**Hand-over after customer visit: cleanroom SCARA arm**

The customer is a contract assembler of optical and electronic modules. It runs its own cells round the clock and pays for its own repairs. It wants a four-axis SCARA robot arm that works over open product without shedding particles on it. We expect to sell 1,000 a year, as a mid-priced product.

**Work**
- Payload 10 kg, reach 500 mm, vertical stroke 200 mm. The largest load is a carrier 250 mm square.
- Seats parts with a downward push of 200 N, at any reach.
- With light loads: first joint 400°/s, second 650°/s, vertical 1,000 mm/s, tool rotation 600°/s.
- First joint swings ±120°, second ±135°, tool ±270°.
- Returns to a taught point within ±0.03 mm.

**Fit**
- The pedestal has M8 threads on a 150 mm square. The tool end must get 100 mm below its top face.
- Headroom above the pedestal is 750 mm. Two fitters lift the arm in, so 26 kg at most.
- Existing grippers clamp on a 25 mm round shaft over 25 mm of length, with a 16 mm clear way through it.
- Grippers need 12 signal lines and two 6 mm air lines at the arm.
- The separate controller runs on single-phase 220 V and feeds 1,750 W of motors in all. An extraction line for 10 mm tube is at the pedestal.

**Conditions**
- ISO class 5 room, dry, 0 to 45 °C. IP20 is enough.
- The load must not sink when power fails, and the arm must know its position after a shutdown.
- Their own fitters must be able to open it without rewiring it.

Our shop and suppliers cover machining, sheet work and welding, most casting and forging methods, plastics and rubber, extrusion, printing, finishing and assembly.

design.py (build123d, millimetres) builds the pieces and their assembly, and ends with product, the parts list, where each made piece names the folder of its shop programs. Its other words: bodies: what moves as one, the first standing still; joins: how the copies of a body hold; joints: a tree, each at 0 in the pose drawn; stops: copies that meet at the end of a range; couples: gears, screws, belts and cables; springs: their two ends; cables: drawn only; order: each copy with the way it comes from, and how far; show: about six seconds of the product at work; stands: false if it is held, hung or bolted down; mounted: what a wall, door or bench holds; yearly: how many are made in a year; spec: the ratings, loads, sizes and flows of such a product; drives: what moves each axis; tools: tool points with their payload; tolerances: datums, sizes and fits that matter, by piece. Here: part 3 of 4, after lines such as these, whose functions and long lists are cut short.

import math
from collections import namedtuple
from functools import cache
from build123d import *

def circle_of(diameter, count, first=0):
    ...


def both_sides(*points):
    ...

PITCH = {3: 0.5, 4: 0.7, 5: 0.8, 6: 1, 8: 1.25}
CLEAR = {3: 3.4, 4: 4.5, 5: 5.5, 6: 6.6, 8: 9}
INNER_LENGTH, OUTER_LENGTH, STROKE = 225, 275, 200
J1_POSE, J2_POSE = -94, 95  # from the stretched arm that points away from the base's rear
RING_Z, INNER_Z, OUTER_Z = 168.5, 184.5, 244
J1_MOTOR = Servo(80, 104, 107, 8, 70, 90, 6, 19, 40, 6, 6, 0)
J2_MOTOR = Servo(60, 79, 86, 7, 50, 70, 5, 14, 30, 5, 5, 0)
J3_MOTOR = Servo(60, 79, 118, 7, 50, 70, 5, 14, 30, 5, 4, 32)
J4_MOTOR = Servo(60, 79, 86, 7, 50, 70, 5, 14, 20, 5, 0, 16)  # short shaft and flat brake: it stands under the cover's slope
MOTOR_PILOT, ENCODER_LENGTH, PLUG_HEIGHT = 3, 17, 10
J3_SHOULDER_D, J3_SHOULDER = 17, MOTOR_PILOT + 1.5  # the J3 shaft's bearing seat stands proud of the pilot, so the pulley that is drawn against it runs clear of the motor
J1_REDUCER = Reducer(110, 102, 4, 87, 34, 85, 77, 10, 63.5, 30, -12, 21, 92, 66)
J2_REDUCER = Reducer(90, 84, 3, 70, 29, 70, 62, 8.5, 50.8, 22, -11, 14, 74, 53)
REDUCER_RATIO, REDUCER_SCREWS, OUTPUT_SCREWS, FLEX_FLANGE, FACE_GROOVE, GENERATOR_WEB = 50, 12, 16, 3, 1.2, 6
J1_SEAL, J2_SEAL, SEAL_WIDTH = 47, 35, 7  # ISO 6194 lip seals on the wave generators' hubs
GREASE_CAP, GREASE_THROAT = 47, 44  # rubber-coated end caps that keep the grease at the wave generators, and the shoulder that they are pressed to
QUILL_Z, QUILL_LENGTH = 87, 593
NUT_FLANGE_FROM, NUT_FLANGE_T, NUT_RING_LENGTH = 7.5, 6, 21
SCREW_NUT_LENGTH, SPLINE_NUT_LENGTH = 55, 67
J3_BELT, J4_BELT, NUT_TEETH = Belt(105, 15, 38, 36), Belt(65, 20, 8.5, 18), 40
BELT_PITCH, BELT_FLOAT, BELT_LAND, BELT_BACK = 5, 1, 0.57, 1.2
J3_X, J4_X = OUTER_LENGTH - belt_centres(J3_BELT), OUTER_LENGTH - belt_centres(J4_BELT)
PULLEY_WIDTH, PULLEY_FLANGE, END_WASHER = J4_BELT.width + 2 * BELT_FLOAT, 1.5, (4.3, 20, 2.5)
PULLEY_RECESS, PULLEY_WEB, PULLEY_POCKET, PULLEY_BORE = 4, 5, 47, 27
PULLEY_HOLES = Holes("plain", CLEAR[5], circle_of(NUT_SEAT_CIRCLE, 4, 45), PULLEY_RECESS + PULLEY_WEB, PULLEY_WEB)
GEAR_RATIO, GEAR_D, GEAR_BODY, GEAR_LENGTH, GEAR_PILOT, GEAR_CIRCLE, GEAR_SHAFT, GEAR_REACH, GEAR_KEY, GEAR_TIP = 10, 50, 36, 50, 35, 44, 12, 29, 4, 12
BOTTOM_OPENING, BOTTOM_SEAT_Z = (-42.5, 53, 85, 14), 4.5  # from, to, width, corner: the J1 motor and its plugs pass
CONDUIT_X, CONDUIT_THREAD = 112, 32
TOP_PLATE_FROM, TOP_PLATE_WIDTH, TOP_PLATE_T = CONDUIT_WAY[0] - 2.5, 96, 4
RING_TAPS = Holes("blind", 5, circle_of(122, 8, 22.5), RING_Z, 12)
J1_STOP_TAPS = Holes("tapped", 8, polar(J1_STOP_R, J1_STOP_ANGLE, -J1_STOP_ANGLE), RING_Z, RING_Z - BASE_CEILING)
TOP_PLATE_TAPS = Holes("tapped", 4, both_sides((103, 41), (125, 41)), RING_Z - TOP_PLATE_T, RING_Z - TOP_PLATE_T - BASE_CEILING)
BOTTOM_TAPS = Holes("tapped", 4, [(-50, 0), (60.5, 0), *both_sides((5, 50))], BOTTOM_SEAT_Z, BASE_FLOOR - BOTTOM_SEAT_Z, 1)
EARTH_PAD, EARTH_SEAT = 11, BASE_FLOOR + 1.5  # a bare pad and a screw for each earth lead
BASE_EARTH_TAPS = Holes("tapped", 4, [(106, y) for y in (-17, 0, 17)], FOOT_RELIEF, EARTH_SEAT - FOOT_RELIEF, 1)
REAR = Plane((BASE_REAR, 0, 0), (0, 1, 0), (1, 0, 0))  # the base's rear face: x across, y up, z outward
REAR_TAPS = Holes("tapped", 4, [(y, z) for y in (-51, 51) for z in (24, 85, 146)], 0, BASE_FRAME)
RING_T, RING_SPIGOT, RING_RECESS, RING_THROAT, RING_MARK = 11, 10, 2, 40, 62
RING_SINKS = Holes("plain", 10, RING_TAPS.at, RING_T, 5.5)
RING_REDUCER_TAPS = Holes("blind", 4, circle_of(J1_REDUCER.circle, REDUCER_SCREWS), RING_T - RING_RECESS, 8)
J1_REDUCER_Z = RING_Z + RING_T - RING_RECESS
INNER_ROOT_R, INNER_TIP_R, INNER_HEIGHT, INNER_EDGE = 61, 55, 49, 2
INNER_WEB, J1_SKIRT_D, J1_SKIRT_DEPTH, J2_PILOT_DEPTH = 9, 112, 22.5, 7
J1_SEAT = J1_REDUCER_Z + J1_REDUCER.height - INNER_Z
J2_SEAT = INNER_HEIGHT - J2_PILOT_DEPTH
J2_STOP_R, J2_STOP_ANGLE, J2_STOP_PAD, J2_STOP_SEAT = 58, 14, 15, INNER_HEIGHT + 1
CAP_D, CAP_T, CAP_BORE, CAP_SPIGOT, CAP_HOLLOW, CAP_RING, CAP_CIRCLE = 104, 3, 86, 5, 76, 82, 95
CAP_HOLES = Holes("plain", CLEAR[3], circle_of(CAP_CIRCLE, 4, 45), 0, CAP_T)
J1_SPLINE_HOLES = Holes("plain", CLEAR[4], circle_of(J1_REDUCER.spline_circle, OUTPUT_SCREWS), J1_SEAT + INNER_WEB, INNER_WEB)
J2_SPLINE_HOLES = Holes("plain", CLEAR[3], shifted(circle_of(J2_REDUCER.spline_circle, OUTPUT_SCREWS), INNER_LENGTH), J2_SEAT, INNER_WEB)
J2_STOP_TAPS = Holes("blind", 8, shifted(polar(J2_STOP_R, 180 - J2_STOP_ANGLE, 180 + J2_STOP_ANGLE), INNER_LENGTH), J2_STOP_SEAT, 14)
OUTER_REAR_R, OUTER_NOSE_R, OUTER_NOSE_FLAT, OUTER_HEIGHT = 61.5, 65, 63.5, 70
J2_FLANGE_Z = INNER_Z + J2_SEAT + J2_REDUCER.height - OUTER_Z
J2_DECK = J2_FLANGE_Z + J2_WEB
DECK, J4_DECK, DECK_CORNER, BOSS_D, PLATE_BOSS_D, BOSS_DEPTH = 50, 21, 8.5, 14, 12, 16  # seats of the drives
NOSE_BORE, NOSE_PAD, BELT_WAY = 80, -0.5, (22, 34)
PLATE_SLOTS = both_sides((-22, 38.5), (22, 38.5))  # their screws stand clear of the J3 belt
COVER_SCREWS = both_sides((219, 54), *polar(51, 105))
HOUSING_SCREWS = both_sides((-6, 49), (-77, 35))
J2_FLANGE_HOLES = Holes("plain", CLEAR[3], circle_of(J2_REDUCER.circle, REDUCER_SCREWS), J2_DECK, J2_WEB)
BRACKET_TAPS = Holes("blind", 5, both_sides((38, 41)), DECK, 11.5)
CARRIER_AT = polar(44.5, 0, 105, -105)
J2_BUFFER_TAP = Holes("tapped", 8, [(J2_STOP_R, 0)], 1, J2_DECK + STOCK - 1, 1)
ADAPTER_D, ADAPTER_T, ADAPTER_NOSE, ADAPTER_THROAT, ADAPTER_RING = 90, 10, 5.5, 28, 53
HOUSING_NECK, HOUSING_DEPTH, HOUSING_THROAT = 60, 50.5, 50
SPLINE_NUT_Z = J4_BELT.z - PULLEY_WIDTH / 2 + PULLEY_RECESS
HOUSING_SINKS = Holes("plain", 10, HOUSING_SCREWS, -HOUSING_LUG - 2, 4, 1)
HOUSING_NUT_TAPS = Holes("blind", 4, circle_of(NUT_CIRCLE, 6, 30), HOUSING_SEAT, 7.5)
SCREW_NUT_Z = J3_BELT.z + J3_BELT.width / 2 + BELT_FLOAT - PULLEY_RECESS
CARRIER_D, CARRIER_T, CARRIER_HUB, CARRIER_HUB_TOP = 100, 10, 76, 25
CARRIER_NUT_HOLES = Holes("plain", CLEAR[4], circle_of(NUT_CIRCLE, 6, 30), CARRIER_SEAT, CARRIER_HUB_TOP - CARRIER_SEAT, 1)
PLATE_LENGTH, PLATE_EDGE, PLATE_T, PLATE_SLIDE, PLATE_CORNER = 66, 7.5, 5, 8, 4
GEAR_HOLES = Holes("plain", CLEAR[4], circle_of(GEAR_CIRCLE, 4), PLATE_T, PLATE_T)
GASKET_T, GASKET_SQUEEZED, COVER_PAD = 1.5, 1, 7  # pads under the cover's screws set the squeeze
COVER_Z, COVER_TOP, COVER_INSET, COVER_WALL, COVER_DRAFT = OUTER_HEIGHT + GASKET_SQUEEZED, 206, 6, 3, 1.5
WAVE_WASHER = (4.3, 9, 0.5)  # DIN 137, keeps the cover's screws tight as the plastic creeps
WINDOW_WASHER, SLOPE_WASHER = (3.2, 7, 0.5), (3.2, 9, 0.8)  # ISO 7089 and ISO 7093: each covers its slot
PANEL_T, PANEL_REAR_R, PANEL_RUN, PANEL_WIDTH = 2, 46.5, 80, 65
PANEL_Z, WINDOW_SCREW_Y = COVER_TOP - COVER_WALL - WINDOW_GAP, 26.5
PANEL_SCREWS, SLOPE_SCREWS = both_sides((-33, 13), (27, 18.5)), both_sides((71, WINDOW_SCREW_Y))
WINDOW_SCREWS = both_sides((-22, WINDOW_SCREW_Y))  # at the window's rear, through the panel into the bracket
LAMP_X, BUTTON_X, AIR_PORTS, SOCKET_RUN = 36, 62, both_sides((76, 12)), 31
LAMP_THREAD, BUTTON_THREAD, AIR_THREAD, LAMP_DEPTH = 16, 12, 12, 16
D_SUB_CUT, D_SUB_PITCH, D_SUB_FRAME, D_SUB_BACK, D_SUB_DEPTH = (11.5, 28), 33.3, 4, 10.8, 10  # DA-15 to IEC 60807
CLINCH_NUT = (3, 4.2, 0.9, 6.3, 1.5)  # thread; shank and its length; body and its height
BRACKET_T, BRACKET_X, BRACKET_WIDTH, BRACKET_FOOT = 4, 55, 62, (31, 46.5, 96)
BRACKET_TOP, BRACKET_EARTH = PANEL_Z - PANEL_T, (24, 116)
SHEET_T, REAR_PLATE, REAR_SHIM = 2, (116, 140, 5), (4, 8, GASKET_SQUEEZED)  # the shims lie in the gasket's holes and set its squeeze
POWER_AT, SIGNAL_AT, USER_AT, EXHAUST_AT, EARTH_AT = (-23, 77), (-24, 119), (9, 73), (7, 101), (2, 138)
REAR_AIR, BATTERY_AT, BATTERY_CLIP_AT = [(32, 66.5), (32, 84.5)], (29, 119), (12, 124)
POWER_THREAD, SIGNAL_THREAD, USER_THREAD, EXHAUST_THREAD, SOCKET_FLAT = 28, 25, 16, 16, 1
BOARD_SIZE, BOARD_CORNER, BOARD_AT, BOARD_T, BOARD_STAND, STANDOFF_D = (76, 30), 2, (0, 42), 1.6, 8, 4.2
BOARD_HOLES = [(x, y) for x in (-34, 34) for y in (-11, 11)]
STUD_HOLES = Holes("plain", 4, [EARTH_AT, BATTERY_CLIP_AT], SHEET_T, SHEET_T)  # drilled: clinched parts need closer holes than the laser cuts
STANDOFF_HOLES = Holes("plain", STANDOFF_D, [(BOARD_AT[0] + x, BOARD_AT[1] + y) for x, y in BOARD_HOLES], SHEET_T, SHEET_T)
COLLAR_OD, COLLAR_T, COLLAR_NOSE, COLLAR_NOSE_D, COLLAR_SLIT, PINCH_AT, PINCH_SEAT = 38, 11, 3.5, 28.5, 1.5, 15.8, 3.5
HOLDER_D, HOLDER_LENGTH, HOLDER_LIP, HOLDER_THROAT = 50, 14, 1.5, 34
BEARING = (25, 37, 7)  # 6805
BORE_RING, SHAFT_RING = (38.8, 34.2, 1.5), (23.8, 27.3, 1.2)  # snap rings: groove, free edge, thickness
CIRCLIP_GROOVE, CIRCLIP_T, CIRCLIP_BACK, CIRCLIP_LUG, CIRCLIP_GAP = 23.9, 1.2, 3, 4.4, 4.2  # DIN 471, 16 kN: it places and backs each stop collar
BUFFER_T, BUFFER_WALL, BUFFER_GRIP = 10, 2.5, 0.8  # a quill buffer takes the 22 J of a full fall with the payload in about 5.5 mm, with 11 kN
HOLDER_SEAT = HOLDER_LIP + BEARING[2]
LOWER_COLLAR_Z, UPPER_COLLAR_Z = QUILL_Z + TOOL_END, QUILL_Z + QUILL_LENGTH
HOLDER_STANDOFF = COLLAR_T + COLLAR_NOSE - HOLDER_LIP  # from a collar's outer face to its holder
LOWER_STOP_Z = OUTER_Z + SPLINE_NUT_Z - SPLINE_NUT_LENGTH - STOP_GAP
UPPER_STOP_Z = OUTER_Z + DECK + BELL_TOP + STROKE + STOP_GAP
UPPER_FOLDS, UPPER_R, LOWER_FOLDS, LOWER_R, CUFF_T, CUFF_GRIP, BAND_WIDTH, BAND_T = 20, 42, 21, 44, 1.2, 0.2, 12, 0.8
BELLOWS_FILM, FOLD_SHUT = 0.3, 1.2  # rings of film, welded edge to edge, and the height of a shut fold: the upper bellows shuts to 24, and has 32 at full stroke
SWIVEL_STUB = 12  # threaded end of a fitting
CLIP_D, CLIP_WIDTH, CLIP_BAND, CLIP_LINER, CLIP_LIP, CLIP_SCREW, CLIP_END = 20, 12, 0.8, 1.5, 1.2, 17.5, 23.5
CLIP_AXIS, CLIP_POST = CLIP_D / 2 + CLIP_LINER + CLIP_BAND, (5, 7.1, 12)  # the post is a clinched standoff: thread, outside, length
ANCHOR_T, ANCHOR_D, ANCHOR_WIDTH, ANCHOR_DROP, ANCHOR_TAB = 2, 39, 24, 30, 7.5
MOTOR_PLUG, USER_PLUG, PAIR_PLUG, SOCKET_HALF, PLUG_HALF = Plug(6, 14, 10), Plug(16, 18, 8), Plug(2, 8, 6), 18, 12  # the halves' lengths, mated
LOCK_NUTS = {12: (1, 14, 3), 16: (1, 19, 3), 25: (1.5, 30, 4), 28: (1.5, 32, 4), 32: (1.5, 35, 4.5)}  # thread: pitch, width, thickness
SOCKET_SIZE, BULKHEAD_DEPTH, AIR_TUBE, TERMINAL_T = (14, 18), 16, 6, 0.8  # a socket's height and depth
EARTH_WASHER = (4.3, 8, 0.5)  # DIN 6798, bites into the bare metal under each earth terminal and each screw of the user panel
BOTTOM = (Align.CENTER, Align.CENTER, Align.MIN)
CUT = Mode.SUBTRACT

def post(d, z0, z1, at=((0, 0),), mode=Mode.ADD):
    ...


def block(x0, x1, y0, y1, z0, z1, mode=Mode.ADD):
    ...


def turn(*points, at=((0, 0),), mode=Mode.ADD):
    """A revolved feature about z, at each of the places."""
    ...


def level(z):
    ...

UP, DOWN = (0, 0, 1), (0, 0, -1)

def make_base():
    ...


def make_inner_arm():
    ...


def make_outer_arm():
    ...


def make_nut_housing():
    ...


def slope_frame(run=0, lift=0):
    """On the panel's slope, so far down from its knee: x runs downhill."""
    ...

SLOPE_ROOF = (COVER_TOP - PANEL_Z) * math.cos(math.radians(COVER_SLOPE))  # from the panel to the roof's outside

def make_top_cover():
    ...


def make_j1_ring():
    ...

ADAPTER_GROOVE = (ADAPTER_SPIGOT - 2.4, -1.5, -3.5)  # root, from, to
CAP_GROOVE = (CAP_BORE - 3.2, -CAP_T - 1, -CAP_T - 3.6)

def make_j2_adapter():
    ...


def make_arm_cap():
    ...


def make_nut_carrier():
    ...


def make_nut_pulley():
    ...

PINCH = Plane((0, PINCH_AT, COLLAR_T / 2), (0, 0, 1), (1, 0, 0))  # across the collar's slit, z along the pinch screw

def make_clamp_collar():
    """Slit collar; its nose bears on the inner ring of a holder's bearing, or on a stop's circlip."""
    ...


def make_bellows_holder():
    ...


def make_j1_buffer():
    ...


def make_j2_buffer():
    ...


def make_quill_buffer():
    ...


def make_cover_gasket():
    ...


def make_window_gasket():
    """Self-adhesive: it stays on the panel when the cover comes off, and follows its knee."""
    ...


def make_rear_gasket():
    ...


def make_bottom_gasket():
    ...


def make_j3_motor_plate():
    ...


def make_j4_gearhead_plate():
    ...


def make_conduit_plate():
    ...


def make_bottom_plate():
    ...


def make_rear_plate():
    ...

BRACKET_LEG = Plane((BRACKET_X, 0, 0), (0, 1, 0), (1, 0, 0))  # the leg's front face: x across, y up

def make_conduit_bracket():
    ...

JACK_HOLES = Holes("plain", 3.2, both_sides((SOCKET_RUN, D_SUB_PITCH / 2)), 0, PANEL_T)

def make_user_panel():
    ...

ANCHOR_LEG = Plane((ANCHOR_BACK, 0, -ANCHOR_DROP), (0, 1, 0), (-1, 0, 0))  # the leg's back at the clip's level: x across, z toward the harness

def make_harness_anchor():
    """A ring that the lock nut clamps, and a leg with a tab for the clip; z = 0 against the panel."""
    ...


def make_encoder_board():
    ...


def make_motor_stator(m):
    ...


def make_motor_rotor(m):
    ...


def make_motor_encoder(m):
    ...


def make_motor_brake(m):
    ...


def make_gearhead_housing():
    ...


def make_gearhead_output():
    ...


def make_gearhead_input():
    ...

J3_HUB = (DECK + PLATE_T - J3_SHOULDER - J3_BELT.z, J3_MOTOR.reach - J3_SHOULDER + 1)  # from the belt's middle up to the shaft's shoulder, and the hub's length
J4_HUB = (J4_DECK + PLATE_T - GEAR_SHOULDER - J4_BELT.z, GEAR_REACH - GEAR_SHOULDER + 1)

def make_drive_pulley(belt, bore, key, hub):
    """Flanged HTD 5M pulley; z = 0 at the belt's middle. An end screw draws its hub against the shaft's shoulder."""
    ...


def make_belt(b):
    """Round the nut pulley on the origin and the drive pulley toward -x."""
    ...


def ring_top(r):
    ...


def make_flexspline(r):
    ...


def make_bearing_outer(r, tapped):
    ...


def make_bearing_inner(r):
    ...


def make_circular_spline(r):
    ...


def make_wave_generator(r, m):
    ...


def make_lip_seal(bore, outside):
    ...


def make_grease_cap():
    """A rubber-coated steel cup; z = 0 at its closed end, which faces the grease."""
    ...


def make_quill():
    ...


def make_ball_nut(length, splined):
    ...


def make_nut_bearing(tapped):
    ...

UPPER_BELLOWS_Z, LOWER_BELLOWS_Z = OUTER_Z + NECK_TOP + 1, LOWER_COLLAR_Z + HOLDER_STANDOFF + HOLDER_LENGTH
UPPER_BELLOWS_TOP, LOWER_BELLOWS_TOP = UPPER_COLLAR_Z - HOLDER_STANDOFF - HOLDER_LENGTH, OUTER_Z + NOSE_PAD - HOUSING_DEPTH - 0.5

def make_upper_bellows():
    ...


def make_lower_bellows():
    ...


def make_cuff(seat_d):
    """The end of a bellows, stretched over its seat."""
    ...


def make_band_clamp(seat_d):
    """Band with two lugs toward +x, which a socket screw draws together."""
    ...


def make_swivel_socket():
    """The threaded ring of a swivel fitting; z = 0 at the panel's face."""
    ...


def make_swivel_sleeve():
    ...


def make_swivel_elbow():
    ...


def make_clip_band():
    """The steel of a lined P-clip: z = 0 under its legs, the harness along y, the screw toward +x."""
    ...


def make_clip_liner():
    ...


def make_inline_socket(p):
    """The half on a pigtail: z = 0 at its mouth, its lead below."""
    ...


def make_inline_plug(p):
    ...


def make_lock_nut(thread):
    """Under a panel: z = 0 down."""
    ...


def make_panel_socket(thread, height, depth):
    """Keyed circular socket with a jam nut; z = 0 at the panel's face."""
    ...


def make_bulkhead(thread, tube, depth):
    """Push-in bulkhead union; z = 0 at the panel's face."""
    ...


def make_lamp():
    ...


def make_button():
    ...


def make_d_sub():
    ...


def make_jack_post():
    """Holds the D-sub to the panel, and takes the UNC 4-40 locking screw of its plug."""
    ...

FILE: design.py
@cache
def make_ring_terminal():
    with BuildPart() as terminal:
        post(8, 0, TERMINAL_T)
        block(-2, 2, 0, 9, 0, TERMINAL_T)
        with Locations(Plane((0, 7, 2.2), (1, 0, 0), (0, 1, 0))):
            Cylinder(2.2, 8, align=BOTTOM)
        post(4.3, 0, TERMINAL_T, mode=CUT)
    return terminal.part


CELL_D, CELL_LENGTH, CELL_CLIP_T = 14.5, 50.5, 1  # ER14505
CELL_CLIP_REACH = BATTERY_AT[0] - BATTERY_CLIP_AT[0]


def make_battery():
    with BuildPart() as cell:
        Cylinder(CELL_D / 2, CELL_LENGTH)
    return cell.part


def make_battery_clip():
    """P-clip; z = 0 on the plate, the screw on the origin, the cell along y."""
    loop = Plane((-CELL_CLIP_REACH, 0, CELL_D / 2 + CELL_CLIP_T), (1, 0, 0), (0, 1, 0))
    with BuildPart() as clip:
        block(-CELL_CLIP_REACH, 5, -5, 5, 0, 2 * CELL_CLIP_T)
        with Locations(loop):
            Cylinder(CELL_D / 2 + CELL_CLIP_T, 10)
            Cylinder(CELL_D / 2, 10, mode=CUT)
        post(CLEAR[4], 0, 2 * CELL_CLIP_T, mode=CUT)
    return clip.part


# ---- Standard parts

def hex_socket(across, top, depth):
    with BuildSketch(level(top)) as key:
        RegularPolygon(across / 2, 6, major_radius=False)
    extrude(key.sketch.face(), depth, DOWN, mode=CUT)


def shank(d, length):
    return [(d / 2, 0.12 * d - length), (0.38 * d, -length), (0, -length)]


@cache
def cap_screw(d, length):
    head, key = {3: (5.5, 2.5), 4: (7, 3), 5: (8.5, 4), 6: (10, 5), 8: (13, 6)}[d]
    with BuildPart() as screw:
        turn((0, d), (0.45 * head, d), (head / 2, 0.9 * d), (head / 2, 0), (d / 2, 0), *shank(d, length))
        hex_socket(key, d, 0.55 * d)
    return screw.part


@cache
def button_screw(d, length):
    r, h = 0.95 * d, 0.55 * d
    with BuildPart() as screw:
        turn((0, h), (0.41 * r, h), (0.7 * r, 0.73 * h), (0.91 * r, 0.4 * h), (r, 0.15 * h), (r, 0), (d / 2, 0), *shank(d, length))
        hex_socket({3: 2, 4: 2.5, 5: 3}[d], h, 0.6 * h)
    return screw.part


@cache
def countersunk_screw(d, length):
    with BuildPart() as screw:
        turn((0, 0), (1.12 * d, 0), (d / 2, -0.62 * d), *shank(d, length))
        hex_socket(2, 0, 1.3)
    return screw.part


@cache
def stud(d, length):
    with BuildPart() as part:
        turn((0, 0), (d / 2, 0), *[(r, -z) for r, z in shank(d, length)])
    return part.part


@cache
def clinch_nut(d, shank_d, shank_length, body, height):
    with BuildPart() as nut:
        turn((d / 2, -shank_length), (shank_d / 2, -shank_length), (shank_d / 2, 0), (body / 2, 0), (body / 2, height), (d / 2, height))
    return nut.part


@cache
def insert_nut(d):
    across, height = {3: (5.5, 4), 4: (7, 5)}[d]
    with BuildPart() as nut:
        with BuildSketch():
            RegularPolygon(across / 2, 6, major_radius=False)
        extrude(amount=0.8 * d)
        turn((0, 0), (0.47 * across, 0), (0.47 * across, 0.8 * d), (0.4 * across, height), (0, height))
        post(d, 0, height, mode=CUT)
    return nut.part


@cache
def ring(bore, outside, thick):
    with BuildPart() as part:
        post(outside, 0, thick)
        post(bore, 0, thick, mode=CUT)
    return part.part


@cache
def snap_ring(groove_d, edge_d, thick):
    with BuildPart() as part:
        add(ring(*sorted((groove_d, edge_d)), thick))
        block(0, 30, -1.5, 1.5, 0, thick, CUT)
    return part.part


@cache
def circlip():
    """DIN 471: it thins toward its two lugs."""
    inner = CIRCLIP_GROOVE / 2
    eyes = both_sides((-inner - CIRCLIP_LUG / 2 + 0.4, CIRCLIP_GAP))
    with BuildPart() as part:
        with BuildSketch():
            with Locations((0.2 * CIRCLIP_BACK, 0)):
                Circle(inner + 0.8 * CIRCLIP_BACK)
            Rectangle(inner + CIRCLIP_LUG, 3 * CIRCLIP_GAP, align=(Align.MAX, Align.CENTER))
            Circle(inner + CIRCLIP_LUG, mode=Mode.INTERSECT)
            Circle(inner, mode=CUT)
            Rectangle(2 * inner, CIRCLIP_GAP, align=(Align.MAX, Align.CENTER), mode=CUT)
            with Locations(*eyes):
                Circle(1, mode=CUT)
        extrude(amount=CIRCLIP_T)
    return part.part


@cache
def bearing_ring(inner):
    bore, outside, width = BEARING
    play = 0 if inner else 0.03
    track = [(14.4 + play, 2), (13.6 + play, width / 2), (14.4 + play, width - 2)]
    with BuildPart() as part:
        if inner:
            turn((bore / 2, 0), (14.4, 0), *track, (14.4, width), (bore / 2, width))
        else:
            turn((outside / 2, 0), (16.6, 0), (16.6, 0.3), (14.4 + play, 0.3), *track, (14.4 + play, width - 0.3), (16.6, width - 0.3), (16.6, width), (outside / 2, width))
    return part.part


@cache
def o_ring(bore, cord):
    with BuildPart() as part:
        Torus((bore + cord) / 2, cord / 2)
    return part.part


# ---- Frames

def lying(x, y, z, *heading):
    return Plane((x, y, z), z_dir=heading).location


FLIP = Rot(180, 0, 0)
BASE = Location()
INNER = Pos(0, 0, INNER_Z) * Rot(0, 0, 180 + J1_POSE)
TIP = INNER * Pos(INNER_LENGTH, 0, 0)
OUTER = TIP * Pos(0, 0, OUTER_Z - INNER_Z) * Rot(0, 0, J2_POSE)
NOSE = OUTER * Pos(OUTER_LENGTH, 0, 0)
QUILL = NOSE * Pos(0, 0, -OUTER_Z)  # on the quill's axis, at the floor

J1_FIXED, J1_OUTPUT = Pos(0, 0, J1_REDUCER_Z), INNER * Pos(0, 0, J1_REDUCER_Z - INNER_Z)
J2_FIXED, J2_OUTPUT = OUTER * Pos(0, 0, J2_FLANGE_Z) * FLIP, TIP * Pos(0, 0, J2_SEAT + J2_REDUCER.height) * FLIP

J1_FACE, J2_FACE = Pos(0, 0, RING_Z - RING_SPIGOT), OUTER * Pos(0, 0, J2_DECK + ADAPTER_T) * FLIP
J3_PLATE, J4_PLATE = OUTER * Pos(J3_X, 0, DECK), OUTER * Pos(J4_X, 0, J4_DECK)
J3_FACE, GEAR_FACE = J3_PLATE * Pos(0, 0, PLATE_T) * Rot(0, 0, -90) * FLIP, J4_PLATE * Pos(0, 0, PLATE_T) * Rot(0, 0, 90) * FLIP
J4_FACE = GEAR_FACE * Pos(0, 0, -GEAR_LENGTH)
J3_PULLEY, J4_PULLEY = OUTER * Pos(J3_X, 0, J3_BELT.z) * Rot(0, 0, -90), OUTER * Pos(J4_X, 0, J4_BELT.z) * Rot(0, 0, 90)
PLATE_SCREWS = [plate * Pos(x, y, PLATE_T) for plate in (J3_PLATE, J4_PLATE) for x, y in PLATE_SLOTS]
PULLEY_ENDS = [pulley * Pos(0, 0, top - length) * FLIP for pulley, (top, length) in ((J3_PULLEY, J3_HUB), (J4_PULLEY, J4_HUB))]
SCREW_NUT, SPLINE_NUT, HOUSING = NOSE * Pos(0, 0, SCREW_NUT_Z) * FLIP, NOSE * Pos(0, 0, SPLINE_NUT_Z), NOSE * Pos(0, 0, NOSE_PAD)
CAPS = [INNER * Pos(0, 0, INNER_HEIGHT), TIP * FLIP]
COLLARS = [QUILL * Pos(0, 0, z) * Rot(0, 0, -90) * Rot(0, upset, 0) for z, upset in ((LOWER_COLLAR_Z, 0), (UPPER_COLLAR_Z, 180), (LOWER_STOP_Z - BUFFER_T, 180), (UPPER_STOP_Z + BUFFER_T, 0))]
HOLDERS = [c * Pos(0, 0, HOLDER_STANDOFF) for c in COLLARS[:2]]
CUFFS = [QUILL * Pos(0, 0, z) for z in (LOWER_BELLOWS_Z - HOLDER_LENGTH, UPPER_BELLOWS_TOP, UPPER_BELLOWS_Z - HOLDER_LENGTH, LOWER_BELLOWS_TOP)]
PANEL, SLOPE = OUTER * Pos(0, 0, PANEL_Z), OUTER * slope_frame()
FITTING = Pos(CONDUIT_X, 0, RING_Z)
ANCHORS = [FITTING * Pos(0, 0, -TOP_PLATE_T) * Rot(0, 0, 180), PANEL * Pos(0, 0, -PANEL_T) * Rot(0, 0, 180)]  # in the base, the clip's screw faces the rear opening
CLIPS = [anchor * ANCHOR_LEG.location * Pos(0, 0, CLIP_POST[2]) for anchor in ANCHORS]
MOTOR_PLUGS = [lying(88, -11, 49, -0.9, 0.3, -1), lying(69, -23, 89, -1, 0.6, 0.5), lying(91, -23, 96, -1, 0.4, 0.8), lying(76, -28, 56, -1, 0, -0.8)]  # J1 to J4
PAIR_PLUGS = [lying(88, -7, 76, -1, 0.6, -0.2), lying(112, 6, 56, 0.4, 0.8, -1)]  # lamp and button
USER_PLUG_AT = lying(89, 20, 52, -0.9, 0.5, -1)
REAR_IN = REAR.location * Pos(0, 0, GASKET_SQUEEZED)
REAR_OUT = REAR_IN * Pos(0, 0, SHEET_T)
BOARD = REAR_OUT * Pos(*BOARD_AT, -BOARD_STAND) * Rot(0, 180, 0)
BOTTOM_Z = BOTTOM_SEAT_Z - SHEET_T
BASE_EARTHS = [Pos(x, y, EARTH_SEAT) * Rot(0, 0, 90) for x, y in BASE_EARTH_TAPS.at]
REAR_EARTH = REAR_IN * Pos(*EARTH_AT) * Rot(0, 180, 0) * Rot(0, 0, 180)
ARM_EARTH = OUTER * BRACKET_LEG.location * Pos(*BRACKET_EARTH, -BRACKET_T) * Rot(0, 180, 0)
EARTHS, EARTH_GRIP = [*BASE_EARTHS, REAR_EARTH, ARM_EARTH], EARTH_WASHER[2] + TERMINAL_T


def on(frame, points, z=0, turned=Location()):
    return [frame * Pos(x, y, z) * turned for x, y in points]


def flange_screws(face, m):
    return on(face, circle_of(m.circle, 4, 45), -m.flange, FLIP)


if __name__ == "__main__":
    assembly = Compound(children=[
        BASE * make_base(),  # Base-1
        Pos(0, 0, BOTTOM_Z + SHEET_T) * make_bottom_gasket(),  # Bottom gasket-1
        Pos(0, 0, BOTTOM_Z) * make_bottom_plate(),  # Bottom plate-1
        *[p * button_screw(4, 10) for p in on(BASE, BOTTOM_TAPS.at, BOTTOM_Z, FLIP)],  # Bottom plate screw, thread lock
        Pos(0, 0, RING_Z - TOP_PLATE_T) * make_conduit_plate(),  # Conduit plate-1
        *[p * button_screw(4, 10) for p in on(BASE, TOP_PLATE_TAPS.at, RING_Z)],  # Conduit plate screw
        FITTING * make_swivel_socket(),  # Base swivel socket-1
        FITTING * make_swivel_sleeve(),  # Base swivel sleeve-1
        *[p * cap_screw(8, 12) for p in on(BASE, J1_STOP_TAPS.at, RING_Z)],  # J1 stop screw
        *[p * make_j1_buffer() for p in on(BASE, J1_STOP_TAPS.at, RING_Z)],  # J1 buffer

        REAR_IN * Pos(0, 0, -GASKET_T) * make_rear_gasket(),  # Rear gasket-1
        *[p * ring(*REAR_SHIM) for p in on(REAR.location, REAR_TAPS.at)],  # Rear shim
        REAR_IN * make_rear_plate(),  # Rear plate-1
        *[p * button_screw(4, 8) for p in on(REAR_OUT, REAR_TAPS.at)],  # Rear plate screw, thread lock
        REAR_OUT * Pos(*POWER_AT) * make_panel_socket(POWER_THREAD, *SOCKET_SIZE),  # Power socket-1
        REAR_IN * Pos(*POWER_AT) * make_lock_nut(POWER_THREAD),  # Power socket nut-1
        REAR_OUT * Pos(*SIGNAL_AT) * make_panel_socket(SIGNAL_THREAD, *SOCKET_SIZE),  # Encoder socket-1
        REAR_IN * Pos(*SIGNAL_AT) * make_lock_nut(SIGNAL_THREAD),  # Encoder socket nut-1
        REAR_OUT * Pos(*USER_AT) * make_panel_socket(USER_THREAD, *SOCKET_SIZE),  # User socket-1
        REAR_OUT * Pos(*EXHAUST_AT) * make_bulkhead(EXHAUST_THREAD, 10, BULKHEAD_DEPTH),  # Exhaust union-1
        *[p * make_lock_nut(16) for p in on(REAR_IN, [USER_AT, EXHAUST_AT])],  # Lock nut M16
        *[p * make_bulkhead(AIR_THREAD, AIR_TUBE, BULKHEAD_DEPTH) for p in on(REAR_OUT, REAR_AIR)],  # Air union
        *[p * make_lock_nut(12) for p in on(REAR_IN, REAR_AIR)],  # Lock nut M12
        *[p * ring(3, STANDOFF_D, BOARD_STAND) for p in on(REAR_OUT, STANDOFF_HOLES.at, 0, FLIP)],  # Standoff
        *[p * stud(4, 10) for p in on(REAR_OUT, STUD_HOLES.at, 0, FLIP)],  # Clinch stud
        BOARD * make_encoder_board(),  # Encoder board-1
        *[p * cap_screw(3, 6) for p in on(BOARD, BOARD_HOLES, BOARD_T)],  # Board screw
        REAR_IN * Pos(*BATTERY_AT, -CELL_D / 2 - CELL_CLIP_T) * Rot(90, 0, 0) * make_battery(),  # Encoder battery-1
        REAR_IN * Pos(*BATTERY_CLIP_AT) * Rot(0, 180, 0) * make_battery_clip(),  # Battery clip-1
        *[p * ring(*EARTH_WASHER) for p in EARTHS],  # Earth washer
        *[p * Pos(0, 0, EARTH_WASHER[2]) * make_ring_terminal() for p in EARTHS],  # Earth terminal
        *[REAR_IN * Pos(*at, -grip) * FLIP * insert_nut(4) for at, grip in zip(STUD_HOLES.at, (EARTH_GRIP, 2 * CELL_CLIP_T))],  # Stud nut
        *[p * Pos(0, 0, EARTH_GRIP) * button_screw(4, 10) for p in BASE_EARTHS],  # Base earth screw
        ARM_EARTH * Pos(0, 0, EARTH_GRIP) * button_screw(4, 8),  # Arm earth screw-1
        *[p * make_harness_anchor() for p in ANCHORS],  # Harness anchor
        *[p * Pos(0, 0, -ANCHOR_T) * make_lock_nut(CONDUIT_THREAD) for p in ANCHORS],  # Conduit lock nut
        *[p * Pos(CLIP_SCREW, 0, -CLIP_POST[2]) * ring(*CLIP_POST) for p in CLIPS],  # Clip standoff
        *[p * make_clip_band() for p in CLIPS],  # Harness clip band
        *[p * make_clip_liner() for p in CLIPS],  # Harness clip liner
        *[p * Pos(CLIP_SCREW, 0, 2 * CLIP_BAND + 0.2) * button_screw(5, 12) for p in CLIPS],  # Clip screw, thread lock
        *[p * make_inline_socket(MOTOR_PLUG) for p in MOTOR_PLUGS],  # Motor lead socket
        *[p * make_inline_plug(MOTOR_PLUG) for p in MOTOR_PLUGS],  # Motor lead plug
        *[p * make_inline_socket(PAIR_PLUG) for p in PAIR_PLUGS],  # Panel lead socket
        *[p * make_inline_plug(PAIR_PLUG) for p in PAIR_PLUGS],  # Panel lead plug
        USER_PLUG_AT * make_inline_socket(USER_PLUG),  # User lead socket-1
        USER_PLUG_AT * make_inline_plug(USER_PLUG),  # User lead plug-1

        Pos(0, 0, RING_Z) * make_j1_ring(),  # J1 ring-1
        *[p * cap_screw(5, 16) for p in on(BASE, RING_TAPS.at, RING_Z + RING_T - RING_SINKS.depth)],  # J1 ring screw
        J1_FIXED * Pos(0, 0, -SEAL_WIDTH) * make_lip_seal(J1_REDUCER.hub, J1_SEAL),  # J1 lip seal-1
        J1_FACE * make_motor_stator(J1_MOTOR),  # J1 motor stator-1
        J1_FACE * make_motor_rotor(J1_MOTOR),  # J1 motor rotor-1
        J1_FACE * make_motor_encoder(J1_MOTOR),  # J1 encoder-1
        *[p * cap_screw(6, 20) for p in flange_screws(J1_FACE, J1_MOTOR)],  # J1 motor screw
        J1_FIXED * Pos(0, 0, FACE_GROOVE / 2) * o_ring(J1_REDUCER.flange_ring, 1.5),  # J1 flange O-ring-1
        J1_FIXED * make_flexspline(J1_REDUCER),  # J1 flexspline-1
        J1_FIXED * make_bearing_outer(J1_REDUCER, False),  # J1 crossed roller outer ring-1
        J1_OUTPUT * make_bearing_inner(J1_REDUCER),  # J1 crossed roller inner ring-1
        J1_OUTPUT * make_circular_spline(J1_REDUCER),  # J1 circular spline-1
        J1_FIXED * make_wave_generator(J1_REDUCER, J1_MOTOR),  # J1 wave generator-1
        J1_FIXED * Pos(0, 0, J1_REDUCER.shaft_end + GENERATOR_WEB) * cap_screw(6, 16),  # J1 wave generator screw, thread lock-1
        *[p * cap_screw(4, 30) for p in on(J1_FIXED, RING_REDUCER_TAPS.at, ring_top(J1_REDUCER))],  # J1 flange screw
        J1_OUTPUT * Pos(0, 0, J1_REDUCER.height - FACE_GROOVE / 2) * o_ring(J1_REDUCER.spline_ring, 1.5),  # J1 output O-ring-1

        INNER * make_inner_arm(),  # Inner arm-1
        *[p * cap_screw(4, 30) for p in on(INNER, J1_SPLINE_HOLES.at, J1_SPLINE_HOLES.z)],  # J1 output screw
        *[p * cap_screw(3, 25) for p in on(INNER, J2_SPLINE_HOLES.at, J2_SEAT - INNER_WEB, FLIP)],  # J2 output screw
        *[p * Pos(0, 0, INNER_WEB - SEAL_WIDTH) * make_grease_cap() for p in (INNER * Pos(0, 0, J1_SEAT), TIP * Pos(0, 0, J2_SEAT) * FLIP)],  # Grease cap
        *[p * make_arm_cap() for p in CAPS],  # Arm cap
        *[p * Pos(0, 0, sum(CAP_GROOVE[1:]) / 2) * o_ring(CAP_RING, 2) for p in CAPS],  # Cap O-ring
        *[p * countersunk_screw(3, 8) for cap in CAPS for p in on(cap, CAP_HOLES.at)],  # Cap screw
        *[p * cap_screw(8, 12) for p in on(INNER, J2_STOP_TAPS.at, J2_STOP_SEAT)],  # J2 stop screw

        J2_OUTPUT * Pos(0, 0, J2_REDUCER.height - FACE_GROOVE / 2) * o_ring(J2_REDUCER.spline_ring, 1.5),  # J2 output O-ring-1
        J2_OUTPUT * make_circular_spline(J2_REDUCER),  # J2 circular spline-1
        J2_OUTPUT * make_bearing_inner(J2_REDUCER),  # J2 crossed roller inner ring-1
        J2_FIXED * make_bearing_outer(J2_REDUCER, True),  # J2 crossed roller outer ring-1
        J2_FIXED * make_flexspline(J2_REDUCER),  # J2 flexspline-1
        J2_FIXED * make_wave_generator(J2_REDUCER, J2_MOTOR),  # J2 wave generator-1
        J2_FIXED * Pos(0, 0, J2_REDUCER.shaft_end + GENERATOR_WEB) * cap_screw(5, 16),  # J2 wave generator screw, thread lock-1
        J2_FIXED * Pos(0, 0, FACE_GROOVE / 2) * o_ring(J2_REDUCER.flange_ring, 1.5),  # J2 flange O-ring-1
        OUTER * make_outer_arm(),  # Outer arm-1
        OUTER * Pos(0, 0, J2_DECK) * make_j2_adapter(),  # J2 motor adapter-1
        OUTER * Pos(0, 0, J2_DECK + sum(ADAPTER_GROOVE[1:]) / 2) * o_ring(ADAPTER_RING, 1.5),  # Adapter O-ring-1
        J2_FACE * Pos(0, 0, MOTOR_PILOT + 0.5) * make_lip_seal(J2_REDUCER.hub, J2_SEAL),  # J2 lip seal-1
        *[p * cap_screw(3, 25) for p in on(OUTER, J2_FLANGE_HOLES.at, J2_DECK + ADAPTER_T)],  # J2 flange screw
        J2_FACE * make_motor_stator(J2_MOTOR),  # J2 motor stator-1
        J2_FACE * make_motor_rotor(J2_MOTOR),  # J2 motor rotor-1
        J2_FACE * make_motor_encoder(J2_MOTOR),  # J2 encoder-1
        *[p * cap_screw(5, 16) for p in flange_screws(J2_FACE, J2_MOTOR)],  # J2 motor screw
        OUTER * Pos(J2_STOP_R, 0, J2_BUFFER_TAP.z) * FLIP * cap_screw(8, 12),  # J2 buffer screw, thread lock-1
        OUTER * Pos(J2_STOP_R, 0, J2_BUFFER_TAP.z) * FLIP * make_j2_buffer(),  # J2 buffer-1

        J3_PLATE * make_j3_motor_plate(),  # J3 motor plate-1
        J3_FACE * make_motor_stator(J3_MOTOR),  # J3 motor stator-1
        J3_FACE * make_motor_rotor(J3_MOTOR),  # J3 motor rotor-1
        J3_FACE * make_motor_brake(J3_MOTOR),  # J3 brake-1
        J3_FACE * make_motor_encoder(J3_MOTOR),  # J3 encoder-1
        *[p * cap_screw(5, 12) for p in flange_screws(J3_FACE, J3_MOTOR)],  # J3 motor screw
        J3_PULLEY * make_drive_pulley(J3_BELT, J3_MOTOR.shaft, J3_MOTOR.key, J3_HUB),  # J3 drive pulley-1
        J4_PLATE * make_j4_gearhead_plate(),  # J4 gearhead plate-1
        GEAR_FACE * make_gearhead_housing(),  # J4 gearhead housing-1
        GEAR_FACE * make_gearhead_output(),  # J4 gearhead output-1
        GEAR_FACE * make_gearhead_input(),  # J4 gearhead input-1
        *[p * button_screw(4, 12) for p in on(GEAR_FACE, GEAR_HOLES.at, PLATE_T)],  # Gearhead screw
        J4_FACE * make_motor_stator(J4_MOTOR),  # J4 motor stator-1
        J4_FACE * make_motor_rotor(J4_MOTOR),  # J4 motor rotor-1
        J4_FACE * make_motor_brake(J4_MOTOR),  # J4 brake-1
        J4_FACE * make_motor_encoder(J4_MOTOR),  # J4 encoder-1
        *[p * cap_screw(5, 16) for p in flange_screws(J4_FACE, J4_MOTOR)],  # J4 motor screw
        J4_PULLEY * make_drive_pulley(J4_BELT, GEAR_SHAFT, GEAR_KEY, J4_HUB),  # J4 drive pulley-1
        *[p * ring(*END_WASHER) for p in PULLEY_ENDS],  # Pulley end washer
        *[p * Pos(0, 0, END_WASHER[2]) * button_screw(4, 12) for p in PULLEY_ENDS],  # Pulley end screw, thread lock
        *[p * ring(5.3, 10, 1) for p in PLATE_SCREWS],  # Plate washer
        *[p * Pos(0, 0, 1) * cap_screw(5, 16) for p in PLATE_SCREWS],  # Plate screw
        NOSE * Pos(0, 0, J3_BELT.z) * make_belt(J3_BELT),  # J3 belt-1
        NOSE * Pos(0, 0, J4_BELT.z) * make_belt(J4_BELT),  # J4 belt-1

        NOSE * Pos(0, 0, DECK) * make_nut_carrier(),  # Screw nut carrier-1
        *[p * cap_screw(5, 20) for p in on(NOSE, CARRIER_AT, DECK + CARRIER_T)],  # Carrier screw
        HOUSING * make_nut_housing(),  # Spline nut housing-1
        *[p * button_screw(5, 12) for p in on(HOUSING, HOUSING_SCREWS, HOUSING_SINKS.z + HOUSING_SINKS.depth, FLIP)],  # Housing screw
        SCREW_NUT * make_ball_nut(SCREW_NUT_LENGTH, False),  # Ball screw nut-1
        SPLINE_NUT * make_ball_nut(SPLINE_NUT_LENGTH, True),  # Ball spline nut-1
        SCREW_NUT * make_nut_bearing(True),  # Screw nut bearing-1
        SPLINE_NUT * make_nut_bearing(False),  # Spline nut bearing-1
        *[p * cap_screw(4, 25) for p in on(NOSE, CARRIER_NUT_HOLES.at, DECK + CARRIER_HUB_TOP)],  # Screw nut flange screw
        *[p * button_screw(4, 12) for p in on(SPLINE_NUT, HOUSING_NUT_TAPS.at, -NUT_FLANGE_FROM)],  # Spline nut flange screw
        *[p * Pos(0, 0, -PULLEY_RECESS) * make_nut_pulley() for p in (SCREW_NUT, SPLINE_NUT)],  # Nut pulley
        *[p * cap_screw(5, 12) for nut in (SCREW_NUT, SPLINE_NUT) for p in on(nut, PULLEY_HOLES.at, PULLEY_WEB)],  # Nut pulley screw, thread lock
        QUILL * Pos(0, 0, QUILL_Z) * make_quill(),  # Quill-1
        *[p * make_clamp_collar() for p in COLLARS],  # Clamp collar
        *[p * PINCH.location * Pos(0, 0, PINCH_SEAT) * cap_screw(3, 10) for p in COLLARS],  # Collar screw, thread lock
        *[p * Pos(0, 0, -BUFFER_T) * make_quill_buffer() for p in COLLARS[2:]],  # Quill buffer
        *[p * Pos(0, 0, COLLAR_T + COLLAR_NOSE) * circlip() for p in COLLARS[2:]],  # Stop circlip
        *[p * make_bellows_holder() for p in HOLDERS],  # Bellows holder
        *[p * Pos(0, 0, HOLDER_LIP) * bearing_ring(True) for p in HOLDERS],  # Holder bearing inner ring
        *[p * Pos(0, 0, HOLDER_LIP) * bearing_ring(False) for p in HOLDERS],  # Holder bearing outer ring
        *[p * Pos(0, 0, HOLDER_SEAT) * snap_ring(*SHAFT_RING) for p in HOLDERS],  # Shaft snap ring
        *[p * Pos(0, 0, HOLDER_SEAT) * snap_ring(*BORE_RING) for p in HOLDERS],  # Bore snap ring
        QUILL * Pos(0, 0, LOWER_BELLOWS_Z) * make_lower_bellows(),  # Lower bellows-1
        QUILL * Pos(0, 0, UPPER_BELLOWS_Z) * make_upper_bellows(),  # Upper bellows-1
        CUFFS[0] * make_cuff(HOLDER_D),  # Lower bellows cuff-1
        *[p * make_cuff(HOLDER_D) for p in CUFFS[1:3]],  # Upper bellows cuff
        CUFFS[3] * make_cuff(HOUSING_NECK),  # Lower bellows wide cuff-1
        *[p * Pos(0, 0, HOLDER_LENGTH / 2) * make_band_clamp(HOLDER_D) for p in CUFFS[:3]],  # Cuff clamp
        CUFFS[3] * Pos(0, 0, HOLDER_LENGTH / 2) * make_band_clamp(HOUSING_NECK),  # Wide cuff clamp-1

        OUTER * make_conduit_bracket(),  # Conduit bracket-1
        *[p * cap_screw(5, 12) for p in on(OUTER, BRACKET_TAPS.at, DECK + BRACKET_T)],  # Bracket screw, thread lock
        OUTER * Pos(0, 0, OUTER_HEIGHT) * make_cover_gasket(),  # Cover gasket-1
        OUTER * make_top_cover(),  # Top cover-1
        *[p * ring(*WAVE_WASHER) for p in on(OUTER, COVER_SCREWS, COVER_Z + COVER_WALL)],  # Cover spring washer
        *[p * cap_screw(4, 12) for p in on(OUTER, COVER_SCREWS, COVER_Z + COVER_WALL + WAVE_WASHER[2])],  # Cover screw
        OUTER * make_user_panel(),  # User panel-1
        OUTER * make_window_gasket(),  # Window gasket-1
        *[p * ring(*WINDOW_WASHER) for p in on(OUTER, WINDOW_SCREWS, COVER_TOP)],  # Window washer
        *[p * button_screw(3, 12) for p in on(OUTER, WINDOW_SCREWS, COVER_TOP + WINDOW_WASHER[2])],  # Window screw
        *[p * ring(*EARTH_WASHER) for p in on(PANEL, PANEL_SCREWS)],  # Panel lock washer
        *[p * button_screw(4, 8) for p in on(PANEL, PANEL_SCREWS, EARTH_WASHER[2])],  # Panel screw
        *[p * clinch_nut(*CLINCH_NUT) for p in on(SLOPE, SLOPE_SCREWS, -PANEL_T, FLIP)],  # Panel clinch nut
        *[p * ring(*SLOPE_WASHER) for p in on(SLOPE, SLOPE_SCREWS, SLOPE_ROOF)],  # Slope washer
        *[p * button_screw(3, 12) for p in on(SLOPE, SLOPE_SCREWS, SLOPE_ROOF + SLOPE_WASHER[2])],  # Slope screw
        *[p * insert_nut(3) for p in on(SLOPE, JACK_HOLES.at, -PANEL_T, FLIP)],  # Jack post nut
        SLOPE * Pos(SOCKET_RUN, 0) * make_d_sub(),  # User D-sub socket-1
        *[p * make_jack_post() for p in on(SLOPE, JACK_HOLES.at, D_SUB_FRAME)],  # D-sub jack post
        PANEL * Pos(LAMP_X, 0) * make_lamp(),  # Status lamp-1
        PANEL * Pos(LAMP_X, 0, -PANEL_T) * make_lock_nut(LAMP_THREAD),  # Lock nut M16
        PANEL * Pos(BUTTON_X, 0) * make_button(),  # Brake release button-1
        *[p * make_bulkhead(AIR_THREAD, AIR_TUBE, BULKHEAD_DEPTH) for p in on(PANEL, AIR_PORTS)],  # Air union
        *[p * make_lock_nut(12) for p in on(PANEL, [*AIR_PORTS, (BUTTON_X, 0)], -PANEL_T)],  # Lock nut M12
        PANEL * make_swivel_socket(),  # Conduit swivel socket-1
        PANEL * make_swivel_elbow(),  # Conduit swivel elbow-1
    ])


# ---- The product

def every(name, last, first=1):
    return [f"{name}-{k}" for k in range(first, last + 1)]


def one(*names):
    return [f"{name}-1" for name in names]


def point(frame, *xyz):
    return [round(v, 3) for v in (frame * Pos(*xyz)).position]


def way(frame, *xyz):
    return [round(v, 4) for v in ((frame * Pos(*xyz)).position - frame.position).normalized()]


def made(folder, material, finish):
    return {"folder": folder, "material": material, "finish": finish}


def bought(name, material, finish, grams, threads=None, **more):
    return {"bought": name, "material": material, "finish": finish, "grams": grams, **({"threads": threads} if threads else {}), **more}


def threads(d, at, z0, z1, male=False, pitch=None):
    return [{"male": male, "d": d, "pitch": pitch or PITCH[d], "from": [x, y, z0], "to": [x, y, z1]} for x, y in at]


def barrel(d, z0, z1, male=True):
    return threads(d, [(0, 0)], z0, z1, male, LOCK_NUTS[d][0])


def lock_nut(d, grams):
    pitch, _, thick = LOCK_NUTS[d]
    return bought(f"lock nut M{d}x{pitch}", "brass C360", "nickel", grams, barrel(d, 0, -thick, False))


def servo(joint, m, name, grams):
    """Stator, rotor, encoder and brake of one motor."""
    tip = threads(m.tip, [(0, 0)], m.reach, m.reach - 14) if m.tip else None
    parts = {"motor stator": ("black paint", None), "motor rotor": ("steel", tip), "encoder": ("black plastic", None), "brake": ("black paint", None)}
    return {f"{joint} {part}": bought(name, "steel", finish, g, taps) for (part, (finish, taps)), g in zip(parts.items(), grams)}


def strain_wave(joint, r, name, grams, tapped):
    flange = threads(r.screw, circle_of(r.circle, REDUCER_SCREWS), FLEX_FLANGE, FLEX_FLANGE + 8) if tapped else None
    output = threads(r.screw, circle_of(r.spline_circle, OUTPUT_SCREWS), r.height - r.width, r.height - r.width - 13)
    parts = {"flexspline": None, "crossed roller outer ring": flange, "crossed roller inner ring": output, "circular spline": None, "wave generator": None}
    return {f"{joint} {part}": bought(name, "steel", "steel", g, taps) for (part, taps), g in zip(parts.items(), grams)}


def drive_pulley(belt, bore, grams):
    return bought(f"timing pulley HTD 5M, {belt.pinion} teeth, {belt.width} wide, bore {bore} with keyway", "aluminium", "aluminium", grams)


def timing_belt(belt, pull, grams):
    return bought(f"timing belt HTD 5M, high-power grade with aramid cords, working pull {pull} N, {belt.width} wide, endless, {belt.teeth * BELT_PITCH} long", "rubber CR", "black rubber", grams)

def inline_plug(lead, p, rating, grams):
    return {f"{lead} lead {half}": bought(f"inline plug and socket, {p.poles} poles, keyed and latched, {rating}", "PA6", "white plastic", grams) for half in ("socket", "plug")}


WHITE, TEAL, BRIGHT = "#f2f2f4 paint", "#1aa7ad paint", "aluminium"
CAST, BAR, SHEET = "aluminium A356", "aluminium 6061-T6", "steel DC01"
SPLINE_SCREW = "ball screw spline 25 x 25, rotary nuts, the screw nut's flange tapped, hollow shaft"
GEARHEAD = f"planetary gearbox 50, {GEAR_RATIO} to 1"
SWIVEL_ELBOW, SWIVEL_SLEEVE = (f"{kind} for conduit NW29, M32x1.5" for kind in ("swivel elbow 45 deg", "straight swivel fitting"))
HARNESS_CLIP = f"cushioned steel P-clip {CLIP_D} x {CLIP_WIDTH} with long legs, M5 hole {CLIP_SCREW} from the axis"
UPPER_BELLOWS, LOWER_BELLOWS = (f"cleanroom bellows {2 * r} x {folds} folds, welded polyurethane film {BELLOWS_FILM}, shuts to {folds * FOLD_SHUT:.0f}" for r, folds in ((UPPER_R, UPPER_FOLDS), (LOWER_R, LOWER_FOLDS)))
NUT_TAPS = threads(5, PULLEY_HOLES.at, 0, -9)
STANDARD = {
    "ISO4762 M3x6": ["Board screw"], "ISO4762 M3x10": ["Collar screw, thread lock"], "ISO4762 M3x25": ["J2 output screw", "J2 flange screw"],
    "ISO4762 M4x12": ["Cover screw"], "ISO4762 M4x25": ["Screw nut flange screw"], "ISO4762 M4x30": ["J1 flange screw", "J1 output screw"],
    "ISO4762 M5x12": ["J3 motor screw", "Nut pulley screw, thread lock", "Bracket screw, thread lock"], "ISO4762 M5x20": ["Carrier screw"],
    "ISO4762 M5x16": ["J1 ring screw", "J2 wave generator screw, thread lock", "J2 motor screw", "J4 motor screw", "Plate screw"],
    "ISO4762 M6x16": ["J1 wave generator screw, thread lock"], "ISO4762 M6x20": ["J1 motor screw"], "ISO4762 M8x12": ["J1 stop screw", "J2 stop screw", "J2 buffer screw, thread lock"],
    "ISO7380 M3x12": ["Slope screw", "Window screw"], "ISO7380 M4x8": ["Rear plate screw, thread lock", "Panel screw", "Arm earth screw"],
    "ISO7380 M4x10": ["Bottom plate screw, thread lock", "Conduit plate screw", "Base earth screw"],
    "ISO7380 M4x12": ["Gearhead screw", "Pulley end screw, thread lock", "Spline nut flange screw"], "ISO7380 M5x12": ["Housing screw", "Clip screw, thread lock"], "ISO10642 M3x8": ["Cap screw"],
    "ISO10511 M3": ["Jack post nut"], "ISO10511 M4": ["Stud nut"], "ISO7089 M3": ["Window washer"], "STUD M4x10": ["Clinch stud"], "CLINCH M3": ["Panel clinch nut"], "STANDOFF M5x12": ["Clip standoff"],
    "ISO7089 M5": ["Plate washer"], "DIN137 M4": ["Cover spring washer"], "STANDOFF M3x8": ["Standoff"], "BEARING 6805": ["Holder bearing inner ring", "Holder bearing outer ring"],
    "ORING 92x1.5": ["J1 flange O-ring"], "ORING 66x1.5": ["J1 output O-ring"], "ORING 74x1.5": ["J2 flange O-ring"], "ORING 53x1.5": ["J2 output O-ring", "Adapter O-ring"], "ORING 82x2": ["Cap O-ring"],
}
FINISHES = {
    "stainless steel": ["Bottom plate screw, thread lock", "Conduit plate screw", "Rear plate screw, thread lock", "Cap screw", "Housing screw", "Collar screw, thread lock", "Cover spring washer", "Cover screw", "Panel screw", "Slope screw", "Window screw", "Window washer"],
    "zinc steel": ["J1 stop screw", "J2 stop screw", "J2 buffer screw, thread lock", "Base earth screw", "Arm earth screw"],  # the stops' screws are of class 12.9, zinc flake coated: 27 kN in shear
}

PIECES = {
    "Base": made("base", CAST, WHITE),
    "Inner arm": made("inner_arm", CAST, WHITE),
    "Outer arm": made("outer_arm", CAST, WHITE),
    "Spline nut housing": made("nut_housing", CAST, TEAL),
    "Top cover": made("top_cover", "PC-ABS", "#f2f2f4 plastic"),
    "J1 ring": made("j1_ring", BAR, BRIGHT),
    "J2 motor adapter": made("j2_adapter", BAR, BRIGHT),
    "Arm cap": made("arm_cap", BAR, WHITE),
    "Screw nut carrier": made("nut_carrier", BAR, BRIGHT),
    "Nut pulley": made("nut_pulley", BAR, BRIGHT),
    "Bellows holder": made("bellows_holder", BAR, BRIGHT),
    "Clamp collar": made("clamp_collar", "stainless steel 303", "stainless steel"),
    "J1 buffer": made("j1_buffer", "TPU", "white plastic"),
    "J2 buffer": made("j2_buffer", "TPU", "white plastic"),
    "Quill buffer": made("quill_buffer", "TPU", "white plastic"),
    "Cover gasket": made("cover_gasket", "foam", "light grey foam"),
    "Window gasket": made("window_gasket", "foam", "light grey foam"),
    "Rear gasket": made("rear_gasket", "foam", "light grey foam"),
    "Bottom gasket": made("bottom_gasket", "foam", "light grey foam"),
    "J3 motor plate": made("j3_motor_plate", "mild steel S235", "zinc steel"),
    "J4 gearhead plate": made("j4_gearhead_plate", "mild steel S235", "zinc steel"),
    "Conduit plate": made("conduit_plate", "mild steel S235", WHITE),
    "Bottom plate": made("bottom_plate", SHEET, WHITE),
    "Rear plate": made("rear_plate", SHEET, WHITE),
    "Conduit bracket": made("conduit_bracket", "mild steel S235", "zinc steel"),
    "User panel": made("user_panel", SHEET, WHITE),
    "Harness anchor": made("harness_anchor", SHEET, "zinc steel"),
    "Encoder board": made("encoder_board", "FR4", "green"),

    **servo("J1", J1_MOTOR, "AC servo motor 750 W 220 V, 2.39 N m, 23-bit absolute encoder", (1600, 560, 140)),
    **servo("J2", J2_MOTOR, "AC servo motor 400 W 220 V, 1.27 N m, 23-bit absolute encoder", (850, 270, 80)),
    **servo("J3", J3_MOTOR, f"AC servo motor 400 W 220 V, 1.27 N m, 23-bit absolute encoder, 24 V brake 1.3 N m, shaft shoulder {J3_SHOULDER_D} at {J3_SHOULDER} from the flange", (850, 320, 80, 450)),
    **servo("J4", J4_MOTOR, "AC servo motor 200 W 220 V, 0.64 N m, 23-bit absolute encoder, 24 V brake 0.6 N m", (600, 200, 80, 240)),
    **strain_wave("J1", J1_REDUCER, f"strain wave reducer size 25, {REDUCER_RATIO} to 1, with crossed roller bearing", (120, 450, 360, 180, 190), False),
    **strain_wave("J2", J2_REDUCER, f"strain wave reducer size 20, {REDUCER_RATIO} to 1, with crossed roller bearing, outer ring tapped", (80, 270, 210, 115, 105), True),
    "J1 lip seal": bought(f"rotary shaft seal {J1_REDUCER.hub} x {J1_SEAL} x {SEAL_WIDTH}, FKM", "rubber FKM", "brown rubber", 14),
    "J2 lip seal": bought(f"rotary shaft seal {J2_REDUCER.hub} x {J2_SEAL} x {SEAL_WIDTH}, FKM", "rubber FKM", "brown rubber", 8),
    "Grease cap": bought(f"sealing end cap {GREASE_CAP} x {SEAL_WIDTH}, NBR on steel", "rubber NBR", "black rubber", 16),
    "J4 gearhead housing": bought(GEARHEAD, "steel", "aluminium", 350, threads(4, GEAR_HOLES.at, 0, -9) + threads(5, circle_of(J4_MOTOR.circle, 4, 45), -GEAR_LENGTH, 12 - GEAR_LENGTH)),
    "J4 gearhead output": bought(GEARHEAD, "steel", "steel", 140, threads(4, [(0, 0)], GEAR_REACH, GEAR_REACH - GEAR_TIP)),
    "J4 gearhead input": bought(GEARHEAD, "steel", "steel", 90),
    "J3 drive pulley": drive_pulley(J3_BELT, J3_MOTOR.shaft, 130),
    "J4 drive pulley": drive_pulley(J4_BELT, GEAR_SHAFT, 30),
    "Rear shim": bought("shim ring DIN 988, 4 x 8 x 1", "steel", "steel", 0.3),
    "Pulley end washer": bought("flat washer DIN 522, 4.3 x 20 x 2.5", "steel", "zinc steel", 5.9),
    "Slope washer": bought("large washer ISO7093 M3, 9 x 0.8, stainless", "stainless steel", "stainless steel", 0.35),
    "Earth washer": bought("serrated lock washer DIN 6798 A, M4", "spring steel", "zinc steel", 0.15),
    "Panel lock washer": bought("serrated lock washer DIN 6798 A, M4, stainless", "stainless steel", "stainless steel", 0.15),
    "J3 belt": timing_belt(J3_BELT, 500, 30),
    "J4 belt": timing_belt(J4_BELT, 700, 25),
    "Quill": bought(SPLINE_SCREW, "hardened steel", "polished steel", 980),
    "Ball screw nut": bought(SPLINE_SCREW, "hardened steel", "steel", 350, NUT_TAPS),
    "Ball spline nut": bought(SPLINE_SCREW, "hardened steel", "steel", 400, NUT_TAPS),
    "Screw nut bearing": bought(SPLINE_SCREW, "hardened steel", "steel", 170, threads(4, CARRIER_NUT_HOLES.at, -NUT_FLANGE_FROM - NUT_FLANGE_T, -NUT_FLANGE_FROM)),
    "Spline nut bearing": bought(SPLINE_SCREW, "hardened steel", "steel", 170),
    "Stop circlip": bought("shaft circlip DIN 471 25 x 1.2, groove 23.9 x 1.3", "spring steel", "blackened steel", 1.84, flexible=True),
    "Shaft snap ring": bought("snap ring SW 25 for shafts", "spring steel", "blackened steel", 1.3, flexible=True),
    "Bore snap ring": bought("snap ring SB 37 for bores", "spring steel", "blackened steel", 3, flexible=True),
    "Upper bellows": bought(UPPER_BELLOWS, "TPU", "#e6e6ea plastic", 52),
    "Upper bellows cuff": bought(UPPER_BELLOWS, "TPU", "#e6e6ea plastic", 3),
    "Lower bellows": bought(LOWER_BELLOWS, "TPU", "#d6d6da plastic", 50),
    "Lower bellows cuff": bought(LOWER_BELLOWS, "TPU", "#e6e6ea plastic", 3),
    "Lower bellows wide cuff": bought(LOWER_BELLOWS, "TPU", "#e6e6ea plastic", 4),
    "Cuff clamp": bought("single-bolt band clamp 51-55, stainless", "stainless steel", "polished stainless steel", 26),
    "Wide cuff clamp": bought("single-bolt band clamp 60-63, stainless", "stainless steel", "polished stainless steel", 29),
    "Base swivel socket": bought(SWIVEL_SLEEVE, "PA6", "black plastic", 18, barrel(CONDUIT_THREAD, 0, -SWIVEL_STUB)),
    "Base swivel sleeve": bought(SWIVEL_SLEEVE, "PA6", "black plastic", 37),
    "Conduit swivel socket": bought(SWIVEL_ELBOW, "PA6", "black plastic", 18, barrel(CONDUIT_THREAD, 0, -SWIVEL_STUB)),
    "Conduit swivel elbow": bought(SWIVEL_ELBOW, "PA6", "black plastic", 45),
    "Conduit lock nut": lock_nut(CONDUIT_THREAD, 10),
    "Harness clip band": bought(HARNESS_CLIP, "zinc steel", "zinc steel", 7.7),
    "Harness clip liner": bought(HARNESS_CLIP, "rubber", "black rubber", 2.1, flexible=True),
    **inline_plug("Motor", MOTOR_PLUG, "600 V 13 A", 3),
    **inline_plug("Panel", PAIR_PLUG, "60 V 3 A", 0.7),
    **inline_plug("User", USER_PLUG, "60 V 3 A", 2.5),
    "Power socket": bought("circular panel socket M28, 23 poles, 500 V 13 A", "zinc", "nickel", 70, barrel(POWER_THREAD, 0, -SOCKET_SIZE[1])),
    "Power socket nut": lock_nut(POWER_THREAD, 9),
    "Encoder socket": bought("circular panel socket M25, 19 poles, 60 V 3 A", "zinc", "nickel", 55, barrel(SIGNAL_THREAD, 0, -SOCKET_SIZE[1])),
    "Encoder socket nut": lock_nut(SIGNAL_THREAD, 10),
    "User socket": bought("circular panel socket M16, 16 poles, 60 V 1 A", "zinc", "nickel", 22, barrel(USER_THREAD, 0, -SOCKET_SIZE[1])),
    "Exhaust union": bought("push-in bulkhead union for 10 mm tube, M16x1", "brass C360", "nickel", 24, barrel(EXHAUST_THREAD, 0, -BULKHEAD_DEPTH)),
    "Air union": bought(f"push-in bulkhead union for {AIR_TUBE} mm tube, M12x1", "PBT", "white plastic", 5, barrel(AIR_THREAD, 0, -BULKHEAD_DEPTH)),
    "Lock nut M16": lock_nut(16, 2.8),
    "Lock nut M12": lock_nut(12, 1.4),
    "Status lamp": bought("LED dome lamp 24 V 0.5 W, M16x1", "PC", "white plastic", 9, barrel(LAMP_THREAD, 0, -LAMP_DEPTH)),
    "Brake release button": bought("push button 24 V 2 A, momentary, M12x1", "stainless steel", "white plastic", 8, barrel(BUTTON_THREAD, 0, -LAMP_DEPTH)),
